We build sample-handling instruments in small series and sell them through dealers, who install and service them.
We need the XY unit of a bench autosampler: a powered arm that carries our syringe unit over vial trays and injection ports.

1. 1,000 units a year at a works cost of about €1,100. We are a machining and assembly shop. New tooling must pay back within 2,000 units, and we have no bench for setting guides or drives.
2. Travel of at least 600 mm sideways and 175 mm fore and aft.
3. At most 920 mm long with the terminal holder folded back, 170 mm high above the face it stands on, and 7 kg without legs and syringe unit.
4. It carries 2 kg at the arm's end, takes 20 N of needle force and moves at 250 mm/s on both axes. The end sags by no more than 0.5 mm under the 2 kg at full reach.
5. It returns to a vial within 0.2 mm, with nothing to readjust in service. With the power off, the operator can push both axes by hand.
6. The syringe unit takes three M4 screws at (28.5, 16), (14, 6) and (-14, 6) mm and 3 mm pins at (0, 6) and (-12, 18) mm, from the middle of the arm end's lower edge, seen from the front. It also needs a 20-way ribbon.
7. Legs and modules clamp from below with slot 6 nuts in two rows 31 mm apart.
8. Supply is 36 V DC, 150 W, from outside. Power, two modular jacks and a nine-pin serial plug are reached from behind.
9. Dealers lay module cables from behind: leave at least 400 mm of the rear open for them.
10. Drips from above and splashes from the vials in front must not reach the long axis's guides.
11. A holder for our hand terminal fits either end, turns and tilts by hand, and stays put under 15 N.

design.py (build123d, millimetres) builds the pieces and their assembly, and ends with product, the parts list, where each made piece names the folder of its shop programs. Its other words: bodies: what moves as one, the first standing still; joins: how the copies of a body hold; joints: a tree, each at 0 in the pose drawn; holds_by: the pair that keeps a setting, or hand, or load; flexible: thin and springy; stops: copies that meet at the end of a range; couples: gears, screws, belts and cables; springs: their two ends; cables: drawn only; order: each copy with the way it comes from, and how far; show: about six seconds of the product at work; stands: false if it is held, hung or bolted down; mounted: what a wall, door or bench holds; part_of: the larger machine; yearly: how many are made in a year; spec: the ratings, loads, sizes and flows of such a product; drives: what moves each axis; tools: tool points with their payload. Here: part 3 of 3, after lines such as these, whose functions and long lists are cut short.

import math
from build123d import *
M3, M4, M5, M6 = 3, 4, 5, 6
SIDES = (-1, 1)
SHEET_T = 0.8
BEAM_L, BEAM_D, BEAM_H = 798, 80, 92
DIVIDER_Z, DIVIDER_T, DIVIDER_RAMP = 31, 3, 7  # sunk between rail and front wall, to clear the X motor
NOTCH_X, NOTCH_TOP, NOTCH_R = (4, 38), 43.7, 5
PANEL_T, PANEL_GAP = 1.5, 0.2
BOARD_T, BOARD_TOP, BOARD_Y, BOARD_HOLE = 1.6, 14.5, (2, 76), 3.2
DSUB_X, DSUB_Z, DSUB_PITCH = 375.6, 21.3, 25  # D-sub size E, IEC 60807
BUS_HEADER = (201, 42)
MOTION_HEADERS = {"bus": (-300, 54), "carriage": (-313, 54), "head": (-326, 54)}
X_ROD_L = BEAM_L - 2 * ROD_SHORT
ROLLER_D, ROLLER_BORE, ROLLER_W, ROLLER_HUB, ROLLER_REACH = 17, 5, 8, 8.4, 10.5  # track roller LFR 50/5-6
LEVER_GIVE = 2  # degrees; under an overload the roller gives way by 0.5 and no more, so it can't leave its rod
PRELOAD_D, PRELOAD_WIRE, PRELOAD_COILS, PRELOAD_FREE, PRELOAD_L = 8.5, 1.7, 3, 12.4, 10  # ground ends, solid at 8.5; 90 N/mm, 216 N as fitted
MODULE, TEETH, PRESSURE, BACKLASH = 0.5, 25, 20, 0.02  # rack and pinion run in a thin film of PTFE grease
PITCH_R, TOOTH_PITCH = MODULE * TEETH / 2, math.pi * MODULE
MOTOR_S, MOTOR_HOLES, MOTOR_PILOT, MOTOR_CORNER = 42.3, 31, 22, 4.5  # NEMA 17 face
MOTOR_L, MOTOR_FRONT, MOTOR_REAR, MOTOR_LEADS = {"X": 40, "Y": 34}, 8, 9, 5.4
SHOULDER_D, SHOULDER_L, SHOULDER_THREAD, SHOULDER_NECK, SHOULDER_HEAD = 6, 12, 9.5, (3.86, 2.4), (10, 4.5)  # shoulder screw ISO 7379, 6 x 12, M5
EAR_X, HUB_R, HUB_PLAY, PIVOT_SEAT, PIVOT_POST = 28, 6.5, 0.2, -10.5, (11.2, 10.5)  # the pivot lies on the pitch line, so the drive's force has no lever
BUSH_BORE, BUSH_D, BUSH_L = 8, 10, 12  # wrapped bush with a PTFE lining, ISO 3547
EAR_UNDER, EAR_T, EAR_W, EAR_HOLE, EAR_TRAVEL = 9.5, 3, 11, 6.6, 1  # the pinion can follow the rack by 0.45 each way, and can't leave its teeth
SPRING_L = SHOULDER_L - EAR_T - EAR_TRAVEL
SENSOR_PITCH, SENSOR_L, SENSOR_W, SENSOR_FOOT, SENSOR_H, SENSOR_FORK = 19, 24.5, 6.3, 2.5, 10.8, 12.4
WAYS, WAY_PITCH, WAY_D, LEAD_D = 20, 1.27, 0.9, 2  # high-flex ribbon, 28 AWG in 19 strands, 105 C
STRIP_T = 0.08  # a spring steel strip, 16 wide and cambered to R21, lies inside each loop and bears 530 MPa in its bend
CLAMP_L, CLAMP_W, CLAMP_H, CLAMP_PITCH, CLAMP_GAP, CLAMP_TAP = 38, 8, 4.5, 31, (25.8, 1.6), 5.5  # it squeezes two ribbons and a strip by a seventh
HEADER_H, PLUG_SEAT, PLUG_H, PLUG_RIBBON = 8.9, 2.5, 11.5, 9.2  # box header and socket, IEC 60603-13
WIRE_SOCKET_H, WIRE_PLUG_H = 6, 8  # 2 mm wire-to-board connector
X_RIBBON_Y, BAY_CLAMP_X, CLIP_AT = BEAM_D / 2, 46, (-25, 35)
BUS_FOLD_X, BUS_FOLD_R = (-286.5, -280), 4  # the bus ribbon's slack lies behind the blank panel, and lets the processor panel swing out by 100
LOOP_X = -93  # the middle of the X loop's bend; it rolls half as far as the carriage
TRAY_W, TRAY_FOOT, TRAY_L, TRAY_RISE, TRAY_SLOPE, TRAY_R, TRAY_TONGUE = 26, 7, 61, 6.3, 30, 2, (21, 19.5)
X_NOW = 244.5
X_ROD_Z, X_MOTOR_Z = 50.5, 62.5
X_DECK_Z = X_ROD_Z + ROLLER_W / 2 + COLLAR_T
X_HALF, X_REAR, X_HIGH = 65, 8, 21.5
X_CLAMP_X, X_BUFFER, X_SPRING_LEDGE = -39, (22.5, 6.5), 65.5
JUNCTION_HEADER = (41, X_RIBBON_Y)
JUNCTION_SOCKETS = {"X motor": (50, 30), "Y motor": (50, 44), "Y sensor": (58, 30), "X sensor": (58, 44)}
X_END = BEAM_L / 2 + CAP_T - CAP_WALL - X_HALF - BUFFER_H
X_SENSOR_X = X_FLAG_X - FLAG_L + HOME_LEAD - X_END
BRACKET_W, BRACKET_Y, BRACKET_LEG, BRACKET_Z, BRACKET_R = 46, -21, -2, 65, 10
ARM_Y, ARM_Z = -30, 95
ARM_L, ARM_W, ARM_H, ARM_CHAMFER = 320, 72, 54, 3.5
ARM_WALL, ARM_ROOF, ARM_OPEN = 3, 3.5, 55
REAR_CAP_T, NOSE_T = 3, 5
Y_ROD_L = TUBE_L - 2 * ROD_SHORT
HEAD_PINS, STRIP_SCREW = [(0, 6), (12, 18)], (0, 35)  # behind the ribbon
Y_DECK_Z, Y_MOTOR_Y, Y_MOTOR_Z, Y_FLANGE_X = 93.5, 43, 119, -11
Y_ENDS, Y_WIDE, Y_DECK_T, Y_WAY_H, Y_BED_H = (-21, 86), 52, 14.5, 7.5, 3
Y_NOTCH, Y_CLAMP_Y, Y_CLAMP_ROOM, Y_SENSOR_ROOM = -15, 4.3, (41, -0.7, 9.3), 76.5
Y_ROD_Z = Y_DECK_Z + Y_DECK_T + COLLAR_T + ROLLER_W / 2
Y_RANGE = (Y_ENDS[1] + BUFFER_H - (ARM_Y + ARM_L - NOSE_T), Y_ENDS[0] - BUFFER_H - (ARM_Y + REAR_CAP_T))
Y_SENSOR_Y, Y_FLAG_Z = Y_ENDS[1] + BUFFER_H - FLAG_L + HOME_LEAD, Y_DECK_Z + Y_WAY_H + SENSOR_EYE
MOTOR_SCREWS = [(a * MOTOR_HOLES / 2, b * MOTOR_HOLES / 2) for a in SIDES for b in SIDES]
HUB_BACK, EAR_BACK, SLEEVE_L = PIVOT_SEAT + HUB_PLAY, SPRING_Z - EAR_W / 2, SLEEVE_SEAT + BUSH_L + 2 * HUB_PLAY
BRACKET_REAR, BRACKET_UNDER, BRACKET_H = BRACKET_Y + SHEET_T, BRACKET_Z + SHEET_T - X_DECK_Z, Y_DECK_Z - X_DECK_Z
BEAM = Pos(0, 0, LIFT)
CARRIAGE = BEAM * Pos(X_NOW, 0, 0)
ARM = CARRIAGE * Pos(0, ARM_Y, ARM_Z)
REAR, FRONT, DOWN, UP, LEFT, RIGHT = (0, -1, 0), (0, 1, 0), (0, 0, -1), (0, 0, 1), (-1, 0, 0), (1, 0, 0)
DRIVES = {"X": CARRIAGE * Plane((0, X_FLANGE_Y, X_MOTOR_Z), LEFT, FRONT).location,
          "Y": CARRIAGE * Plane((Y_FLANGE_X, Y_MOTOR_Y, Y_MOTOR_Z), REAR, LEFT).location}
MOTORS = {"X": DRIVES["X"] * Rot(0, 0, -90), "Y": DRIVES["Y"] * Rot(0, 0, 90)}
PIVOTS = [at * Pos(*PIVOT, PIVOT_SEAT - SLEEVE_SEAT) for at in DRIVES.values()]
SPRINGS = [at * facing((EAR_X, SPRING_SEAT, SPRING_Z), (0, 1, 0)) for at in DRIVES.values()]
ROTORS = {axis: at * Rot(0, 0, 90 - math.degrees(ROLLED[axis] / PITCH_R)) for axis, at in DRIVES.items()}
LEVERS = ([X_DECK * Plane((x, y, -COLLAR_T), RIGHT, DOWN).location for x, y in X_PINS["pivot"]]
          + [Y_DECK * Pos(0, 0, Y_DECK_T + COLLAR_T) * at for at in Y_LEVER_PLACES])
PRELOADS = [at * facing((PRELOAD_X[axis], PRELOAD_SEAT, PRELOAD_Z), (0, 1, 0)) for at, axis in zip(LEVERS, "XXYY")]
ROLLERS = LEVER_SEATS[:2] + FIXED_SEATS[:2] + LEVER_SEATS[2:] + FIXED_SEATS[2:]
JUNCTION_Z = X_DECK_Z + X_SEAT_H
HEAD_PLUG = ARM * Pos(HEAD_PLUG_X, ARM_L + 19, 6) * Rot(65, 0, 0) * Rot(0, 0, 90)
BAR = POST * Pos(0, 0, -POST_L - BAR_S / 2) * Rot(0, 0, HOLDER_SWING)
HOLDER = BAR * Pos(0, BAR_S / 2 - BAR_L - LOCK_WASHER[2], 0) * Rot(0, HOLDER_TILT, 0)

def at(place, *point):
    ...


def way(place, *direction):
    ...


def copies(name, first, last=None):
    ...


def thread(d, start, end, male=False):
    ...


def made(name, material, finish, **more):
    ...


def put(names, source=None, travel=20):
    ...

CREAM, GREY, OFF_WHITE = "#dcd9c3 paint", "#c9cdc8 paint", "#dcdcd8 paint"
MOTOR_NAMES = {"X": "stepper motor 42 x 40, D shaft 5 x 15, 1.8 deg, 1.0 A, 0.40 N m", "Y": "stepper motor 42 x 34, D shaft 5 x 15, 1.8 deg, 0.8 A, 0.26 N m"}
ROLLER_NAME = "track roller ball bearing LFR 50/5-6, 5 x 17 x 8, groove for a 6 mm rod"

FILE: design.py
JACK_NAME, DSUB_NAME = "shielded modular jack 8P8C, right angle", "D-sub connector, 9 pins, right angle"


def motor_pieces(axis, grams):
    name = MOTOR_NAMES[axis]
    return {f"{axis} motor caps": {"bought": name, "material": "die-cast aluminium", "finish": "aluminium", "grams": 53,
                                   "threads": [thread(M3, (x, y, 0), (x, y, -4.5)) for x, y in MOTOR_SCREWS]},
            f"{axis} motor stator": {"bought": name, "material": "laminated steel", "finish": "black paint", "grams": grams},
            f"{axis} motor shaft": {"bought": name, "material": "stainless steel 303", "finish": "ground steel", "grams": 4}}


def roller_steps(numbers, source):
    return [*[put([f"Roller inner ring-{k}", f"Roller outer ring-{k}"], source) for k in numbers],
            *[put([f"{name}-{k}" for k in numbers], source) for name in ("Washer", "Roller screw")]]


def pin_steps(first, source):
    return put(copies("Fixed pin", first, first + 1) + copies("Pivot pin", first, first + 1), source, 40)


def lever_group(k):
    """A lever with its pin and its roller."""
    source = way(LEVERS[k - 1], 0, 0, 1)
    return {"group": f"lever {k}", "steps": [put(f"Roller lever-{k}"), put(f"Lever pin-{k}", way(LEVERS[k - 1], 0, 0, -1), 30), *roller_steps([SPRUNG[k - 1]], source)]}


def lever_steps(k):
    """A pusher holds the spring back until the lug is over it."""
    source = way(LEVERS[k - 1], 0, 0, 1)
    return [put(f"Roller spring-{k}", way(PRELOADS[k - 1], 0, 0, 1)), put(f"@lever {k}", source, 30),
            *[put(name, source) for name in (f"Disc spring-{k}", f"Washer-{k + 8}", f"Pin screw-{k}")]]


def rocker_steps(axis, k, source):
    return [put(f"Drive spring-{k}", UP), put(f"@{axis} drive", UP, 50), put(f"Rocker sleeve-{k}", source, 30), put(f"Rocker screw-{k}", source, 40), put(f"Plate screw-{k}", UP, 30)]


def drive_steps(axis, k, source):
    back = way(DRIVES[axis], 0, 0, -1)
    return {"group": f"{axis} drive", "steps": [
        put(f"Motor plate-{k}"), put(f"Rocker bush-{k}", back), put([f"{axis} motor {part}-1" for part in ("caps", "stator", "shaft")], back, 30),
        put(copies("Motor screw", 4 * k - 3, 4 * k), source), put(f"Pinion-{k}", source), put(f"Pinion screw-{k}", way(ROTORS[axis], 1, 0, 0), 8)]}


# Ribbons are listed way by way. A row of a route: body, place, point, direction, and the direction across the ribbon.
def ribbon(*rows):
    return [{"d": WAY_D, "finish": "#33343a plastic",
             "through": [[body, at(place, *(p + (k - (WAYS - 1) / 2) * WAY_PITCH * a for p, a in zip(point, across))), list(along)] for body, place, point, along, across in rows]}
            for k in range(WAYS)]


def strip(*rows):
    return {"d": STRIP_T, "finish": "stainless steel", "through": [[body, at(place, *point), list(along)] for body, place, point, along, across in rows]}


def lead(*rows):
    return {"d": LEAD_D, "finish": "black rubber", "through": [["carriage", at(CARRIAGE, *point), list(along)] for point, along in rows]}


PLUG_Z = BOARD_TOP + PLUG_SEAT + PLUG_RIBBON
WIRE_Z = JUNCTION_Z + BOARD_T + WIRE_PLUG_H
TRAY_Z = X_DECK_Z + X_HIGH + TRAY_RISE + SHEET_T
SQUEEZE = CLAMP_GAP[1] / (2 * WAY_D + STRIP_T)
FIRST, SECOND = [STRIP_T / 2 + (k + 0.5) * WAY_D for k in range(2)]  # from the strip's middle to the ribbon on it, and to the next


def in_beam(x, y, z, along):
    return "frame", BEAM, (x, y, z), along, FRONT


def on_carriage(x, y, z, along, across=FRONT):
    return "carriage", CARRIAGE, (x, y, z), along, across


def in_arm(x, y, z, along):
    return "arm", ARM, (x, y, z), along, RIGHT


def beam_loop(out):
    """From the bay's clamp up the notch, along the trough and round the rolling loop to the carriage's clamp; out is the distance outside the strip."""
    bay, low, high = DIVIDER_Z - STRIP_T / 2 - SQUEEZE * out, DIVIDER_Z + DIVIDER_T + SECOND + WAY_D / 2, X_DECK_Z + X_HIGH + SHEET_T + STRIP_T / 2
    return [*[in_beam(x, X_RIBBON_Y, bay, LEFT) for x in (BAY_CLAMP_X + CLAMP_W / 2, NOTCH_X[1])], *[in_beam(x, X_RIBBON_Y, low - out, LEFT) for x in (NOTCH_X[0], LOOP_X)],
            in_beam(LOOP_X - (high - low) / 2 - out, X_RIBBON_Y, (high + low) / 2, UP), in_beam(LOOP_X, X_RIBBON_Y, high + out, RIGHT),
            *[on_carriage(X_CLAMP_X + s * CLAMP_W / 2, X_RIBBON_Y, high + SQUEEZE * out, RIGHT) for s in SIDES]]


def beam_route(name, out):
    """From the motion board through the slack in the bay and the loop on to the tray."""
    x, y = MOTION_HEADERS[name]
    return [in_beam(x + 3.1, y, PLUG_Z, RIGHT), in_beam(x + 9, y, 28.2 + out, (1, 0, 0.3)), in_beam(x + 20, y - 2, 28.9 + out, RIGHT), in_beam(-200, 33, 28.5 + out, RIGHT),
            in_beam(-183 + out, 29, 19, (0.15, 0, -1)), in_beam(-145, 28, 8 + out, RIGHT), *[in_beam(CLIP_AT[0] + s * 10, CLIP_AT[1], 27.8 + out, RIGHT) for s in SIDES],
            in_beam(25, 31, 15 + out, (1, 0, -0.4)), in_beam(75, 30, 8 + out, RIGHT), in_beam(96 - out, 35, 19.5, UP), in_beam(80, X_RIBBON_Y, 30.4 - out, LEFT),
            *beam_loop(out), on_carriage(-21, X_RIBBON_Y, TRAY_Z + out, RIGHT)]


def arm_loop(out):
    """From the Y clamp rearward, round the rolling loop and forward under the roof to the clip."""
    low, high, bend = Y_DECK_Z + Y_WAY_H + CLAMP_GAP[1] - STRIP_T / 2, ARM_Z + ARM_H - ARM_ROOF - FIRST - WAY_D / 2, Y_CLAMP_Y - CLAMP_W / 2 - Y_RANGE[1] / 2
    return [on_carriage(0, Y_CLAMP_Y + CLAMP_W / 2, low - out, REAR, RIGHT), on_carriage(0, bend, low - out, REAR, RIGHT),
            on_carriage(0, bend - (high - low) / 2 - out, (high + low) / 2, UP, RIGHT), on_carriage(0, bend, high + out, FRONT, RIGHT),
            *[in_arm(0, ARM_L - back, high - ARM_Z - drop + out, FRONT) for back, drop in ((60, 0), (32, 1), (16, 1))]]


def bus_fold():
    """From the motion board's plug down through a loose S."""
    (left, right), r = BUS_FOLD_X, BUS_FOLD_R
    rows = ((right, 0, RIGHT), (right + r, r, DOWN), (right, 2 * r, LEFT), (left, 2 * r, LEFT), (left - r, 3 * r, DOWN), (left, 4 * r, RIGHT))
    return [in_beam(x, MOTION_HEADERS["bus"][1], PLUG_Z - drop, along) for x, drop, along in rows]


BUS_RIBBON = ribbon(in_beam(MOTION_HEADERS["bus"][0] + 3.1, MOTION_HEADERS["bus"][1], PLUG_Z, RIGHT), *bus_fold(), in_beam(-230, 57, 12, RIGHT), in_beam(-60, 57, 11, RIGHT),
                    in_beam(100, 57, 11, RIGHT), in_beam(165, 44, 24, (1, -0.1, 0.2)), in_beam(BUS_HEADER[0] - 3.1, BUS_HEADER[1], PLUG_Z, RIGHT))
CARRIAGE_RIBBON = ribbon(*beam_route("carriage", FIRST), on_carriage(22, X_RIBBON_Y, TRAY_Z + FIRST, RIGHT),
                         on_carriage(JUNCTION_HEADER[0] - 3.1, X_RIBBON_Y, JUNCTION_Z + BOARD_T + PLUG_SEAT + PLUG_RIBBON, RIGHT))
DUCT_RIBBON = (BRACKET_REAR + 0.6, BRACKET_Z + SHEET_T + 0.6)  # it lies along the cover
HEAD_RIBBON = ribbon(*beam_route("head", SECOND), *[on_carriage(0, y, z, along, RIGHT) for y, z, along in (
    (27, TRAY_Z + 2.5 * WAY_D, REAR), (20.5, TRAY_Z + 2.5 * WAY_D, REAR), (17.3, 83.5, DOWN), (17.3, 75, DOWN), (9, 67.2, REAR), (BRACKET_REAR + BRACKET_R, DUCT_RIBBON[1], REAR),
    (DUCT_RIBBON[0], BRACKET_Z + BRACKET_R, UP), (DUCT_RIBBON[0], 97.5, UP), *[(y, Y_DECK_Z + Y_WAY_H + SQUEEZE * WAY_D / 2, FRONT) for y in (Y_NOTCH, Y_CLAMP_Y + CLAMP_W / 2)])])
ARM_RIBBON = ribbon(*arm_loop(FIRST), in_arm(1, ARM_L + 1, 43, (0.1, 1, -1)), ("arm", HEAD_PLUG, (3.1, 0, PLUG_RIBBON), way(HEAD_PLUG, -1, 0, 0), REAR))
LOOP_STRIPS = [strip(*beam_loop(0)), strip(*arm_loop(0), in_arm(STRIP_SCREW[0], ARM_L - NOSE_T - STRIP_T / 2, STRIP_SCREW[1] + 3, DOWN))]


def y_lead(name, side):
    """From its socket on the junction board through the bracket, and along the Y carriage's groove under the clamp."""
    (sx, sy), x = JUNCTION_SOCKETS[name], 1.2 * side
    return [((sx, sy, WIRE_Z), UP), ((sx, sy - 7, 87.3), REAR), ((sx - 8, 13.3 + x, 87), LEFT), ((x + 7, 13.3 + x, 85), (-1, 0, -0.3)), ((x, 13.5, 77), DOWN), ((x, 7, 70), REAR),
            ((x, -10, 69.5), REAR), ((x, -17.5, 77), UP), ((x, -18, 92.8), UP), ((x, -11.5, 99.3), FRONT), ((x, 9, 99.3), FRONT), ((x, 15.5, 106), UP)]


def by_motor(axis):
    """Where the lead leaves the motor's rear cap, as the carriage sees it."""
    return tuple((CARRIAGE.inverse() * MOTORS[axis] * Pos(0, -MOTOR_S / 2, MOTOR_LEADS - MOTOR_L[axis])).position)


CLIPPED = (Y_FLANGE_X + MOTOR_L["Y"] + 1.85, Y_MOTOR_Z + 9)
LEADS = [lead(((*JUNCTION_SOCKETS["X motor"], WIRE_Z), UP), ((46, 22, 85), (-0.7, -1, 0)), ((36, 19.5, 83), (-1, 0, -0.4)), ((29, 24, 70), DOWN), (by_motor("X"), LEFT)),
         lead(((*JUNCTION_SOCKETS["X sensor"], WIRE_Z), UP), ((61.5, 36, 87), (0.3, -1, 0)), ((61, 25, 84.5), (-0.3, -1, -0.3)), ((50, 18.5, 81), LEFT), ((37, 20.5, 78), (-1, 0.4, -0.4)),
              ((31, 31, 68), DOWN), ((31, 34, 56), DOWN), ((38, 35.5, 49), RIGHT), ((X_SENSOR_X - SENSOR_W / 2, 35.5, 49), RIGHT)),
         lead(*y_lead("Y motor", 1), ((8, 13, 116), (1, -0.2, 0.5)), (by_motor("Y"), FRONT)),
         lead(*y_lead("Y sensor", -1), ((-1.2, 15.5, 121), UP), ((6, 15.5, CLIPPED[1]), RIGHT), ((18, 15.5, CLIPPED[1]), RIGHT), *[((CLIPPED[0], y, CLIPPED[1]), FRONT) for y in (22.5, 70)],
              ((16, 79, CLIPPED[1]), LEFT), ((7.6, 80, 120), DOWN), ((SENSOR_FORK / 2 + 0.5, Y_SENSOR_Y, Y_FLAG_Z), DOWN))]

X_SIDE = ["X carriage-1", "Bracket-1", "Bracket cover-1", *copies("Cover screw", 1, 2), *copies("Foot screw", 1, 4), *copies("Dowel", 1, 2), "Ribbon tray-1",
          "Ribbon tape-1", "Junction board-1", *copies("Board screw", 5, 6), "Ribbon header-5", "Ribbon plug-5", *copies("Wire socket", 1, 4), *copies("Wire plug", 1, 4)]
Y_SIDE = ["Y carriage-1", *copies("Carriage screw", 1, 2)]
BOTH_SIDES = [c for name, n in (("Fixed pin", 4), ("Pivot pin", 4), ("Disc spring", 4), ("Pin screw", 4), ("Roller spring", 4), ("Rocker sleeve", 2), ("Rocker screw", 2), ("Plate screw", 2),
                                ("Drive spring", 2), ("Home sensor", 2), ("Sensor screw", 4), ("Ribbon clamp", 2), ("Clamp screw", 4), ("Buffer", 4)) for c in copies(name, 1, n)]
SPRUNG, FIXED = (1, 2, 5, 6), (3, 4, 7, 8)  # the rollers on levers, and those on the carriages
ON_PIN = {k: [f"{name}-{k}" for name in ("Roller inner ring", "Washer", "Roller screw")] for k in SPRUNG + FIXED}
ROCKERS = {axis: [f"Motor plate-{k}", f"Rocker bush-{k}", f"{axis} motor caps-1", f"{axis} motor stator-1", *copies("Motor screw", 4 * k - 3, 4 * k)] for k, axis in enumerate("XY", 1)}
ROCKER_RANGE = (-math.degrees(EAR_TRAVEL / (2 * EAR_X + EAR_W / 2)), math.degrees(BACKLASH / (2 * math.tan(math.radians(PRESSURE))) / EAR_X))
ROLLER_PINS = dict(zip(SPRUNG + FIXED, copies("Lever pin", 1, 4) + copies("Fixed pin", 1, 4)))
LEVER_STOPS = [["X lock screw-1", "X carriage-1"], ["X lock screw-2", "X carriage-1"], ["Roller lever-3", "Y carriage-1"], ["Roller lever-4", "Y carriage-1"]]
ROLLER_RODS = ["X rod-1", "X rod-1", "X rod-2", "X rod-2", "Y rod-1", "Y rod-1", "Y rod-2", "Y rod-2"]
ON_PROCESSOR_BOARD = ["Power socket-1", "Lamp-1", "Buzzer-1", "Jack shield-1", "Jack shield-2", "D-sub body-1", "Ribbon header-1"]

product = {
    "name": "HTS PAL autosampler XY unit",
    "yearly": 1000,
    "pieces": {
        **made("X profile", "aluminium 6063-T6", CREAM, inside="aluminium", set=True),
        **made("End cap", "aluminium A380", OFF_WHITE),
        **made("Blank panel", "aluminium 5052-H32", GREY),
        **made("Processor panel", "aluminium 5052-H32", GREY),
        **made("Board angle", "aluminium 6063-T6", "aluminium"),
        **made("Processor board", "FR4", "green"),
        **made("Motion board", "FR4", "green"),
        **made("Junction board", "FR4", "green"),
        **made("X rack", "brass C360", "brass"),
        **made("Y rack", "brass C360", "brass"),
        **made("Pinion", "stainless steel 303", "stainless steel"),
        **made("Motor plate", "aluminium 6061-T6", "aluminium"),
        **made("Drive spring", "spring steel", "zinc steel"),
        **made("Fixed pin", "stainless steel 303", "stainless steel"),
        **made("Pivot pin", "stainless steel 303", "stainless steel"),
        **made("Lever pin", "stainless steel 303", "stainless steel"),
        **made("Roller lever", "phosphor bronze", "bronze"),
        **made("Roller spring", "spring steel", "zinc steel"),
        **made("Rocker sleeve", "stainless steel 303", "stainless steel"),
        **made("Home flag", "stainless steel 304", "stainless steel"),
        **made("Ribbon clamp", "acetal (POM)", "black plastic"),
        **made("Ribbon tray", "stainless steel 304", "stainless steel"),
        **made("X carriage", "aluminium 6061-T6", "aluminium"),
        **made("Bracket", "aluminium 6061-T6", "aluminium"),
        **made("Bracket cover", "stainless steel 304", "stainless steel"),
        **made("Y carriage", "aluminium 6061-T6", "aluminium"),
        **made("Y profile", "aluminium 6063-T6", CREAM, set=True),
        **made("Arm cap", "aluminium 5052-H32", GREY),
        **made("Nose plate", "aluminium 6061-T6", "aluminium"),
        **made("Holder post", "alloy steel 42CrMo4", "nickel"),
        **made("Holder bar", "aluminium 6061-T6", "aluminium"),
        **made("Holder plate", "aluminium 6063-T6", "aluminium"),
        **motor_pieces("X", 222),
        **motor_pieces("Y", 165),
        "X rod": {"bought": f"precision shaft 6 h6 x {X_ROD_L}, hardened and ground", "material": "stainless steel 420", "finish": "ground steel", "grams": 175},
        "Y rod": {"bought": f"precision shaft 6 h6 x {Y_ROD_L}, hardened and ground", "material": "stainless steel 420", "finish": "ground steel", "grams": 68},
        "Roller inner ring": {"bought": ROLLER_NAME, "material": "bearing steel 100Cr6", "finish": "ground steel", "grams": 2},
        "Roller outer ring": {"bought": ROLLER_NAME, "material": "bearing steel 100Cr6", "finish": "ground steel", "grams": 7},
        "Home sensor": {"bought": "slotted optical sensor, LED 1.25 V 20 mA and phototransistor, gap 3.1, with lead", "material": "PC", "finish": "black plastic", "grams": 3},
        "Disc spring": {"bought": "disc spring DIN 2093 B, 10 x 5.2 x 0.4, 209 N", "material": "spring steel 51CrV4", "finish": "phosphated, dark grey", "grams": 0.18, "flexible": True},
        "Rocker bush": {"bought": "wrapped composite bush 8 x 10 x 12", "material": "mild steel strip with sintered bronze and PTFE lining", "finish": "tin-plated steel", "grams": 2.5},
        "Plate screw": {"bought": "shoulder screw 6 x 12, M5, ISO 7379, 12.9", "material": "alloy steel 12.9", "finish": "blackened steel", "grams": 6.4,
                        "threads": [thread(M5, (0, 0, -SHOULDER_NECK[1]), (0, 0, -SHOULDER_THREAD), male=True)]},
        "Tilt washer": {"bought": "ribbed safety washer S 4, 7 x 4.3 x 0.5", "material": "spring steel", "finish": "blackened steel", "grams": 0.1},
        "Buffer": {"bought": "push-in rubber buffer 7 x 3, for a 4 mm hole", "material": "rubber", "finish": "black rubber", "grams": 0.2},
        "Ribbon header": {"bought": "box header 2 x 10, 2.54 mm, keyed, 1 A a pin", "material": "PBT", "finish": "black plastic", "grams": 3},
        "Ribbon plug": {"bought": "IDC ribbon socket 2 x 10, 2.54 mm, keyed, 1 A a way", "material": "PBT", "finish": "#c4c7cc plastic", "grams": 3},
        "Wire socket": {"bought": "wire-to-board header, 4 pins, 2 mm, 2 A", "material": "PA6", "finish": "white plastic", "grams": 0.3},
        "Wire plug": {"bought": "crimp plug, 4 ways, 2 mm, 2 A", "material": "PA6", "finish": "white plastic", "grams": 0.3},
        "Ribbon clip": {"bought": "self-adhesive flat cable clip with a sprung tongue, 26 wide", "material": "PA6", "finish": "grey plastic", "grams": 1},
        "Lead clip": {"bought": "self-adhesive cable clip 10 x 10, for a 2 mm lead, 105 C", "material": "PA6", "finish": "grey plastic", "grams": 0.2},
        "Ribbon tape": {"bought": "adhesive glass cloth tape, 6 wide", "material": "cloth", "finish": "black plastic", "grams": 0.1},
        "Power socket": {"bought": "DC power socket, 4 pins, right angle, 48 V 7.5 A", "material": "PBT", "finish": "black plastic", "grams": 6},
        "Lamp": {"bought": "indicator LED 3 mm green 10 mA in a right-angle holder", "material": "PC", "finish": "#4d5c48 plastic", "grams": 0.4},
        "Buzzer": {"bought": "magnetic buzzer 12 x 8.5, 5 V 30 mA", "material": "PBT", "finish": "black plastic", "grams": 2},
        "Jack shield": {"bought": JACK_NAME, "material": "brass", "finish": "nickel", "grams": 2},
        "Jack body": {"bought": JACK_NAME, "material": "PBT", "finish": "black plastic", "grams": 3},
        "D-sub shell": {"bought": DSUB_NAME, "material": "steel", "finish": "nickel", "grams": 2},
        "D-sub body": {"bought": DSUB_NAME, "material": "PBT", "finish": "black plastic", "grams": 6,
                       "threads": [thread(M3, (s * DSUB_PITCH / 2, PANEL_T + 0.5, DSUB_Z - BOARD_TOP), (s * DSUB_PITCH / 2, PANEL_T + 6, DSUB_Z - BOARD_TOP)) for s in SIDES]},
        "Jack screw": {"bought": "D-sub jack screw M3 x 6", "material": "brass", "finish": "nickel", "grams": 1, "threads": [thread(M3, (0, 0, 0), (0, 0, -6), male=True)]},
        "Panel stud": {"bought": "weld stud M3 x 8, ISO 13918 PT, aluminium AlMg3", "material": "aluminium 5052", "finish": "aluminium", "grams": 0.2,
                       "threads": [thread(M3, (0, 0, 1.5), (0, 0, 8), male=True)]},
        **{name: {"bought": standard, "finish": "stainless steel"} for standard, names in {
            "ISO7045 M3x8": ["Panel screw", "Angle screw"],
            "ISO4762 M3x6": ["Roller screw"], "ISO4762 M3x10": ["Sensor screw", "Clamp screw"], "ISO4762 M3x16": ["Cap screw"],
            "ISO7380 M3x5": ["Strip screw", "Flag screw"], "ISO7380 M3x6": ["Board screw", "Pin screw", "Cover screw"], "ISO7380 M3x8": ["Rack screw"], "ISO7380 M3x12": ["X lock screw"],
            "ISO7380 M4x8": ["Swing screw"], "ISO7380 M4x16": ["Tilt screw"], "ISO7380 M4x25": ["Rocker screw"], "ISO7380 M5x12": ["Carriage screw"],
            "ISO10642 M3x8": ["Motor screw"], "ISO10642 M3x12": ["Arm screw"], "ISO10642 M4x10": ["Foot screw"], "ISO4026 M3x4": ["Pinion screw"], "ISO4026 M6x12": ["Post stud"],
            "ISO4032 M3": ["Nut"], "ISO7089 M3": ["Washer"], "ISO7089 M4": ["Swing washer"], "DIN137 M6": ["Wave washer"], "ISO2338 3x10": ["Dowel"]}.items() for name in names},
    },
    "bodies": {
        "frame": ["X profile-1"],
        "carriage": X_SIDE + Y_SIDE + BOTH_SIDES + copies("Washer", 9, 12) + [c for k in FIXED for c in ON_PIN[k]],
        "arm": ["Y profile-1", *copies("Y rod", 1, 2), "Y rack-1", "Rack screw-2", "Arm cap-1", "Nose plate-1", *copies("Arm screw", 1, 8), "Home flag-2", *copies("Flag screw", 3, 4),
                "Strip screw-1", "Washer-13", "Ribbon clip-2", "Ribbon plug-6"],  # this plug only hangs on its ribbon until the syringe unit is fitted
        "X rocker": ROCKERS["X"],
        "Y rocker": [*ROCKERS["Y"], "Lead clip-1"],
        **{f"{axis} rotor": [f"{axis} motor shaft-1", f"Pinion-{k}", f"Pinion screw-{k}"] for k, axis in enumerate("XY", 1)},
        **{f"lever {k}": [f"Roller lever-{k}", f"Lever pin-{k}", *ON_PIN[roller], *[f"X lock screw-{k}"] * (k < 3)] for k, roller in enumerate(SPRUNG, 1)},
        **{f"roller {k}": [f"Roller outer ring-{k}"] for k in range(1, 9)},
        "holder bar": ["Holder bar-1", *copies("Tilt washer", 1, 2), "Tilt screw-1"],
        "holder plate": ["Holder plate-1"],
    },
    "joins": [
        *[[f"{axis} rod-{k}", f"{axis} profile-1", "crimp"] for axis in "XY" for k in (1, 2)],
        *[[f"{name}-{k}", "X carriage-1" if k < 3 else "Y carriage-1", "press"] for name in ("Fixed pin", "Pivot pin", "Buffer") for k in range(1, 5)],
        *[[f"Lever pin-{k}", f"Roller lever-{k}", "press"] for k in range(1, 5)],
        *[[f"Rocker bush-{k}", f"Motor plate-{k}", "press"] for k in (1, 2)],
        *[[c, "Bracket-1", "press"] for c in copies("Dowel", 1, 2)],  # m6 in H7 is a light drive fit; they stand upright in blind holes
        # Thread lock, on what turns or shakes
        *[[f"Pinion screw-{k}", f"Pinion-{k}", "glue"] for k in (1, 2)],
        *[[f"Roller screw-{k}", pin, "glue"] for k, pin in ROLLER_PINS.items()],
        *[[f"Pin screw-{k}", f"Pivot pin-{k}", "glue"] for k in range(1, 5)],
        *[[f"X lock screw-{k}", f"Roller lever-{k}", "glue"] for k in (1, 2)],
        *[[f"{name}-{k}", f"{axis} carriage-1", "glue"] for name in ("Rocker screw", "Plate screw") for k, axis in enumerate("XY", 1)],
        *[[c, "Bracket-1", "glue"] for c in copies("Carriage screw", 1, 2)],
        ["Rack screw-1", "X rack-1", "glue"], ["Rack screw-2", "Y profile-1", "glue"],
        ["Post stud-1", "End cap-1", "glue"], ["Post stud-1", "Holder post-1", "glue"], ["Swing screw-1", "Holder post-1", "glue"],
        *[[c, "Blank panel-1", "weld"] for c in copies("Panel stud", 1, 2)],
        *[[c, "Processor board-1", "solder"] for c in ON_PROCESSOR_BOARD],
        *[[c, "Motion board-1", "solder"] for c in copies("Ribbon header", 2, 4)],
        *[[c, "Junction board-1", "solder"] for c in ("Ribbon header-5", *copies("Wire socket", 1, 4))],
        # Plugs hold by the grip of their contacts and pull off by hand
        *[[f"Ribbon plug-{k}", f"Ribbon header-{k}", "press"] for k in range(1, 6)],
        *[[f"Wire plug-{k}", f"Wire socket-{k}", "press"] for k in range(1, 5)],
        ["Ribbon clip-1", "X profile-1", "glue"], ["Ribbon clip-2", "Y profile-1", "glue"], ["Ribbon tape-1", "Ribbon tray-1", "glue"], ["Lead clip-1", "Y motor caps-1", "glue"],
    ],
    "joints": [
        {"name": "X", "type": "slide", "on": "frame", "moves": "carriage", "at": at(CARRIAGE, 0, BEAM_D / 2, X_ROD_Z), "axis": RIGHT, "range": [-X_END - X_NOW, X_END - X_NOW]},
        {"name": "Y", "type": "slide", "on": "carriage", "moves": "arm", "at": at(CARRIAGE, 0, Y_MOTOR_Y, Y_ROD_Z), "axis": FRONT, "range": Y_RANGE},
        *[{"name": f"{axis} rocker", "type": "hinge", "on": "carriage", "moves": f"{axis} rocker", "at": at(place, 0, 0, SLEEVE_L - BUSH_L / 2), "axis": way(place, 0, 0, 1), "range": ROCKER_RANGE}
          for axis, place in zip("XY", PIVOTS)],
        *[{"name": f"{axis} motor", "type": "hinge", "on": f"{axis} rocker", "moves": f"{axis} rotor", "at": at(place, 0, 0, 0), "axis": way(place, 0, 0, 1)} for axis, place in DRIVES.items()],
        *[{"name": f"lever {k}", "type": "hinge", "on": "carriage", "moves": f"lever {k}", "at": at(place, 0, 0, 0), "axis": way(place, 0, 0, 1), "range": [-LEVER_GIVE, 0]}
          for k, place in enumerate(LEVERS, 1)],
        *[{"name": f"roller {k}", "type": "hinge", "on": f"lever {SPRUNG.index(k) + 1}" if k in SPRUNG else "carriage", "moves": f"roller {k}", "at": at(place, 0, 0, ROLLER_W / 2), "axis": UP}
          for k, place in enumerate(ROLLERS, 1)],
        {"name": "holder swing", "type": "hinge", "on": "frame", "moves": "holder bar", "at": at(BAR, 0, 0, 0), "axis": UP, "holds_by": ["Wave washer-1", "Holder bar-1"]},
        {"name": "holder tilt", "type": "hinge", "on": "holder bar", "moves": "holder plate", "at": at(HOLDER, 0, 0, 0), "axis": way(HOLDER, 0, 1, 0), "holds_by": ["Holder plate-1", "Tilt washer-2"]},
    ],
    "stops": [
        {"joint": "X", "at": -X_END - X_NOW, "between": ["Buffer-1", "End cap-2"]}, {"joint": "X", "at": X_END - X_NOW, "between": ["Buffer-2", "End cap-1"]},
        {"joint": "Y", "at": Y_RANGE[0], "between": ["Buffer-4", "Nose plate-1"]}, {"joint": "Y", "at": Y_RANGE[1], "between": ["Buffer-3", "Arm cap-1"]},
        *[{"joint": f"{axis} rocker", "at": angle, "between": pair} for k, axis in enumerate("XY", 1)
          for angle, pair in zip(ROCKER_RANGE, ([f"Motor plate-{k}", f"{axis} carriage-1"], [f"Pinion-{k}", f"{axis} rack-1"]))],
        *[{"joint": f"lever {k}", "at": angle, "between": pair} for k, roller in enumerate(SPRUNG, 1)
          for angle, pair in ((-LEVER_GIVE, LEVER_STOPS[k - 1]), (0, [f"Roller outer ring-{roller}", ROLLER_RODS[roller - 1]]))],
    ],
    "springs": [
        *[{"copy": f"Drive spring-{k}", "from": ["carriage", at(place, 0, 0, 0)], "to": [f"{axis} rocker", at(place, 0, 0, SPRING_L)]} for k, (axis, place) in enumerate(zip("XY", SPRINGS), 1)],
        *[{"copy": f"Roller spring-{k}", "from": ["carriage", at(place, 0, 0, 0)], "to": [f"lever {k}", at(place, 0, 0, PRELOAD_L)]} for k, place in enumerate(PRELOADS, 1)],
    ],
    "couples": [
        {"follows": "X motor", "drive": "X", "ratio": -math.degrees(1 / PITCH_R), "between": ["Pinion-1", "X rack-1"]},
        {"follows": "Y motor", "drive": "Y", "ratio": math.degrees(1 / PITCH_R), "between": ["Pinion-2", "Y rack-1"]},
        *[{"follows": f"roller {k}", "drive": rod_name[0], "between": [f"Roller outer ring-{k}", rod_name], "friction": True} for k, rod_name in enumerate(ROLLER_RODS, 1)],
    ],
    # Rated force is half the holding torque on the pinion's pitch radius.
    "drives": [{"joint": "X", "by": ["X motor stator-1", "X motor shaft-1"], "rated": 30, "peak": 60, "speed": 250},
               {"joint": "Y", "by": ["Y motor stator-1", "Y motor shaft-1"], "rated": 20, "peak": 39, "speed": 250}],
    "tools": [{"on": "Nose plate-1", "at": at(ARM, 0, ARM_L, ARM_H / 2), "payload_kg": 2}],
    # Rails: 36 V, 4 A from the outside supply, through the power socket and a 4 A fuse; 5 V from the processor board's step-down converter,
    # through a resettable 0.5 A fuse to the ribbons and one of 0.25 A to the two jacks.
    # Both rails and the step, home and serial signals reach the motion board by the bus ribbon: each output through 220 ohms, step and clock lines each between two grounds,
    # and a filter and a Schmitt trigger at the far end. The drivers take their direction over the serial chain.
    # X motor (1.0 A) and Y motor (0.8 A): a DRV8461 each on the motion board, two ways of the carriage ribbon to a lead, junction board, four-core lead.
    # X and Y home sensors (5 V, 180 ohms before each LED): four-core lead, junction board, carriage ribbon, bus ribbon, an input of the microcontroller each.
    # Syringe unit: both rails and a serial link of four RS-422 pairs, from a line driver on the motion board, by the head ribbon, folded on the tray and under the Y clamp, to the plug at the nose.
    # There is no brake, encoder, fan or stop button; the switch is on the outside supply.
    # The ribbons are bought finished: plugs pressed on, folds bonded flat, strips laid on. The X strip ends in two clamps, the Y strip in its clamp and under the strip screw's washer.
    # There it ends in a tongue as wide as the washer, which passes the flag's foot
    "cables": [*LEADS, *LOOP_STRIPS, *BUS_RIBBON, *CARRIAGE_RIBBON, *HEAD_RIBBON, *ARM_RIBBON],
    # Each pinion rolls on to its rack at the profile's open end. The bay's clamp is closed once the carriage is in, so the ribbons' slack lets it come out again.
    # Both carriages are joined and wired on the bench, and go into the beam as one.
    # The rods' chamfered ends push the sprung rollers back as carriage and arm slide on; no roller is set.
    "order": [
        put("X profile-1"), put(copies("X rod", 1, 2), RIGHT, 800), put("X rack-1", LEFT, 800), put("Rack screw-1", REAR, 80),
        {"put": ["Ribbon clip-1"], "path": [[0, 0, -8], [0, -60, 0]]},
        drive_steps("Y", 2, LEFT), lever_group(3), lever_group(4),
        {"group": "Y carriage", "steps": [
            put("Y carriage-1"), pin_steps(3, UP), put("Buffer-3", REAR), put("Buffer-4", FRONT), put("Home sensor-2", UP, 40), put(copies("Sensor screw", 3, 4), UP, 40),
            *roller_steps([8], UP), *lever_steps(4), *rocker_steps("Y", 2, LEFT), put("Lead clip-1", RIGHT)]},
        drive_steps("X", 1, FRONT), lever_group(1), lever_group(2),
        {"group": "junction", "steps": [put("Junction board-1"), put(["Ribbon header-5", *copies("Wire socket", 1, 4)], UP)]},
        {"group": "X carriage", "steps": [
            put("X carriage-1"), pin_steps(1, DOWN), *lever_steps(1), *lever_steps(2), put(copies("X lock screw", 1, 2), REAR), *roller_steps((3, 4), DOWN),
            put(["Buffer-1"], LEFT), put(["Buffer-2"], RIGHT), put("Bracket-1", REAR), put(copies("Foot screw", 1, 4), REAR, 40), put(copies("Dowel", 1, 2), UP),
            put("Home sensor-1", DOWN), put(copies("Sensor screw", 1, 2), DOWN), *rocker_steps("X", 1, FRONT),
            put("@junction", UP), put(copies("Board screw", 5, 6), UP), put("Ribbon tray-1", UP), put("Ribbon plug-5", UP),
            put("Ribbon clamp-1", UP), put(copies("Clamp screw", 1, 2), UP), put("Ribbon tape-1", UP),
            put("@Y carriage", UP, 30), put(copies("Carriage screw", 1, 2), UP, 60), put(copies("Wire plug", 1, 4), UP),
            put("Ribbon clamp-2", UP, 50), put(copies("Clamp screw", 3, 4), UP, 50), *roller_steps([7], UP), *lever_steps(3),
            put("Bracket cover-1", REAR, 30), put(copies("Cover screw", 1, 2), DOWN)]},
        put("@X carriage", RIGHT, 800), {"put": ["Ribbon clamp-3"], "path": [[0, 0, -8], [0, -70, 0]]}, put(copies("Clamp screw", 5, 6), DOWN, 45),
        {"group": "arm", "steps": [put("Y profile-1"), put(copies("Y rod", 1, 2), FRONT, 320), put("Y rack-1", FRONT, 320), put("Rack screw-2", DOWN, 45), put("Ribbon clip-2", DOWN, 60)]},
        put("@arm", FRONT, 320), put("Arm cap-1", REAR), put(copies("Arm screw", 1, 4), REAR),
        {"group": "nose", "steps": [put("Nose plate-1"), put("Home flag-2", REAR), put("Washer-13", REAR), put([*copies("Flag screw", 3, 4), "Strip screw-1"], REAR, 40)]},
        put("@nose", FRONT, 40), put(copies("Arm screw", 5, 8), FRONT), put("Ribbon plug-6", FRONT),
        {"group": "right cap", "steps": [put("End cap-1"), put("Home flag-1", LEFT), put(copies("Flag screw", 1, 2), LEFT, 40)]},
        put("@right cap", RIGHT, 40), put(copies("Cap screw", 1, 6), RIGHT), put("End cap-2", LEFT), put(copies("Cap screw", 7, 12), LEFT),
        {"group": "motion board", "steps": [put("Motion board-1"), put(copies("Ribbon header", 2, 4), UP), put("Board angle-2", UP), put(copies("Board screw", 3, 4), DOWN)]},
        {"group": "blank panel", "steps": [put("Blank panel-1"), put(copies("Panel stud", 1, 2), FRONT), put("@motion board", FRONT), put(copies("Nut", 3, 4), FRONT, 12),
                                           put(copies("Ribbon plug", 2, 4), UP)]},
        put("@blank panel", REAR, 90), put(copies("Panel screw", 1, 4), REAR),
        {"group": "processor board", "steps": [
            put("Processor board-1"), put(["Power socket-1", "Lamp-1", "Buzzer-1", "Ribbon header-1"], UP), put(["Jack shield-1", "Jack body-1"], UP), put(["Jack shield-2", "Jack body-2"], UP),
            put(["D-sub body-1", "D-sub shell-1"], UP), put("Board angle-1", UP), put(copies("Board screw", 1, 2), DOWN), put("Processor panel-1", REAR),
            put(copies("Angle screw", 1, 2) + copies("Jack screw", 1, 2), REAR), put(copies("Nut", 1, 2), FRONT, 12), put("Ribbon plug-1", UP)]},
        put("@processor board", REAR, 90), put(copies("Panel screw", 5, 18), REAR),
        put("Post stud-1", DOWN), put("Holder post-1", DOWN), put("Holder bar-1", DOWN), put("Wave washer-1", DOWN), put("Swing washer-1", DOWN), put("Swing screw-1", DOWN),
        *[put(name, way(HOLDER, 0, -1, 0)) for name in ("Tilt washer-2", "Holder plate-1", "Tilt washer-1", "Tilt screw-1")],
    ],

    "show": [{"move": {"X": 98, "Y": -195}, "seconds": 1.3}, {"move": {"X": -90, "Y": -40}, "seconds": 1.2}, {"move": {"X": -240, "Y": -150}, "seconds": 1},
             {"move": {"X": -570, "Y": -10}, "seconds": 2.1}, {"move": {"X": -440, "Y": -160}, "seconds": 1}],
    "stands": False,
    "mounted": ["X profile-1"],
    "part_of": "autosampler",
    "spec": {"grams": 6000,
             "volts": 36, "watts": 150,  # what the outside supply gives
             "loads": [{"on": "Nose plate-1", "newtons": 20, "way": DOWN, "at": at(ARM, 0, ARM_L, ARM_H / 2)},  # the syringe unit
                       {"on": "Nose plate-1", "newtons": 20, "way": UP, "at": at(ARM, 0, ARM_L, ARM_H / 2)},  # its needle
                       {"on": "Holder plate-1", "newtons": 15, "way": DOWN}]},  # the terminal and a finger on its keys
}
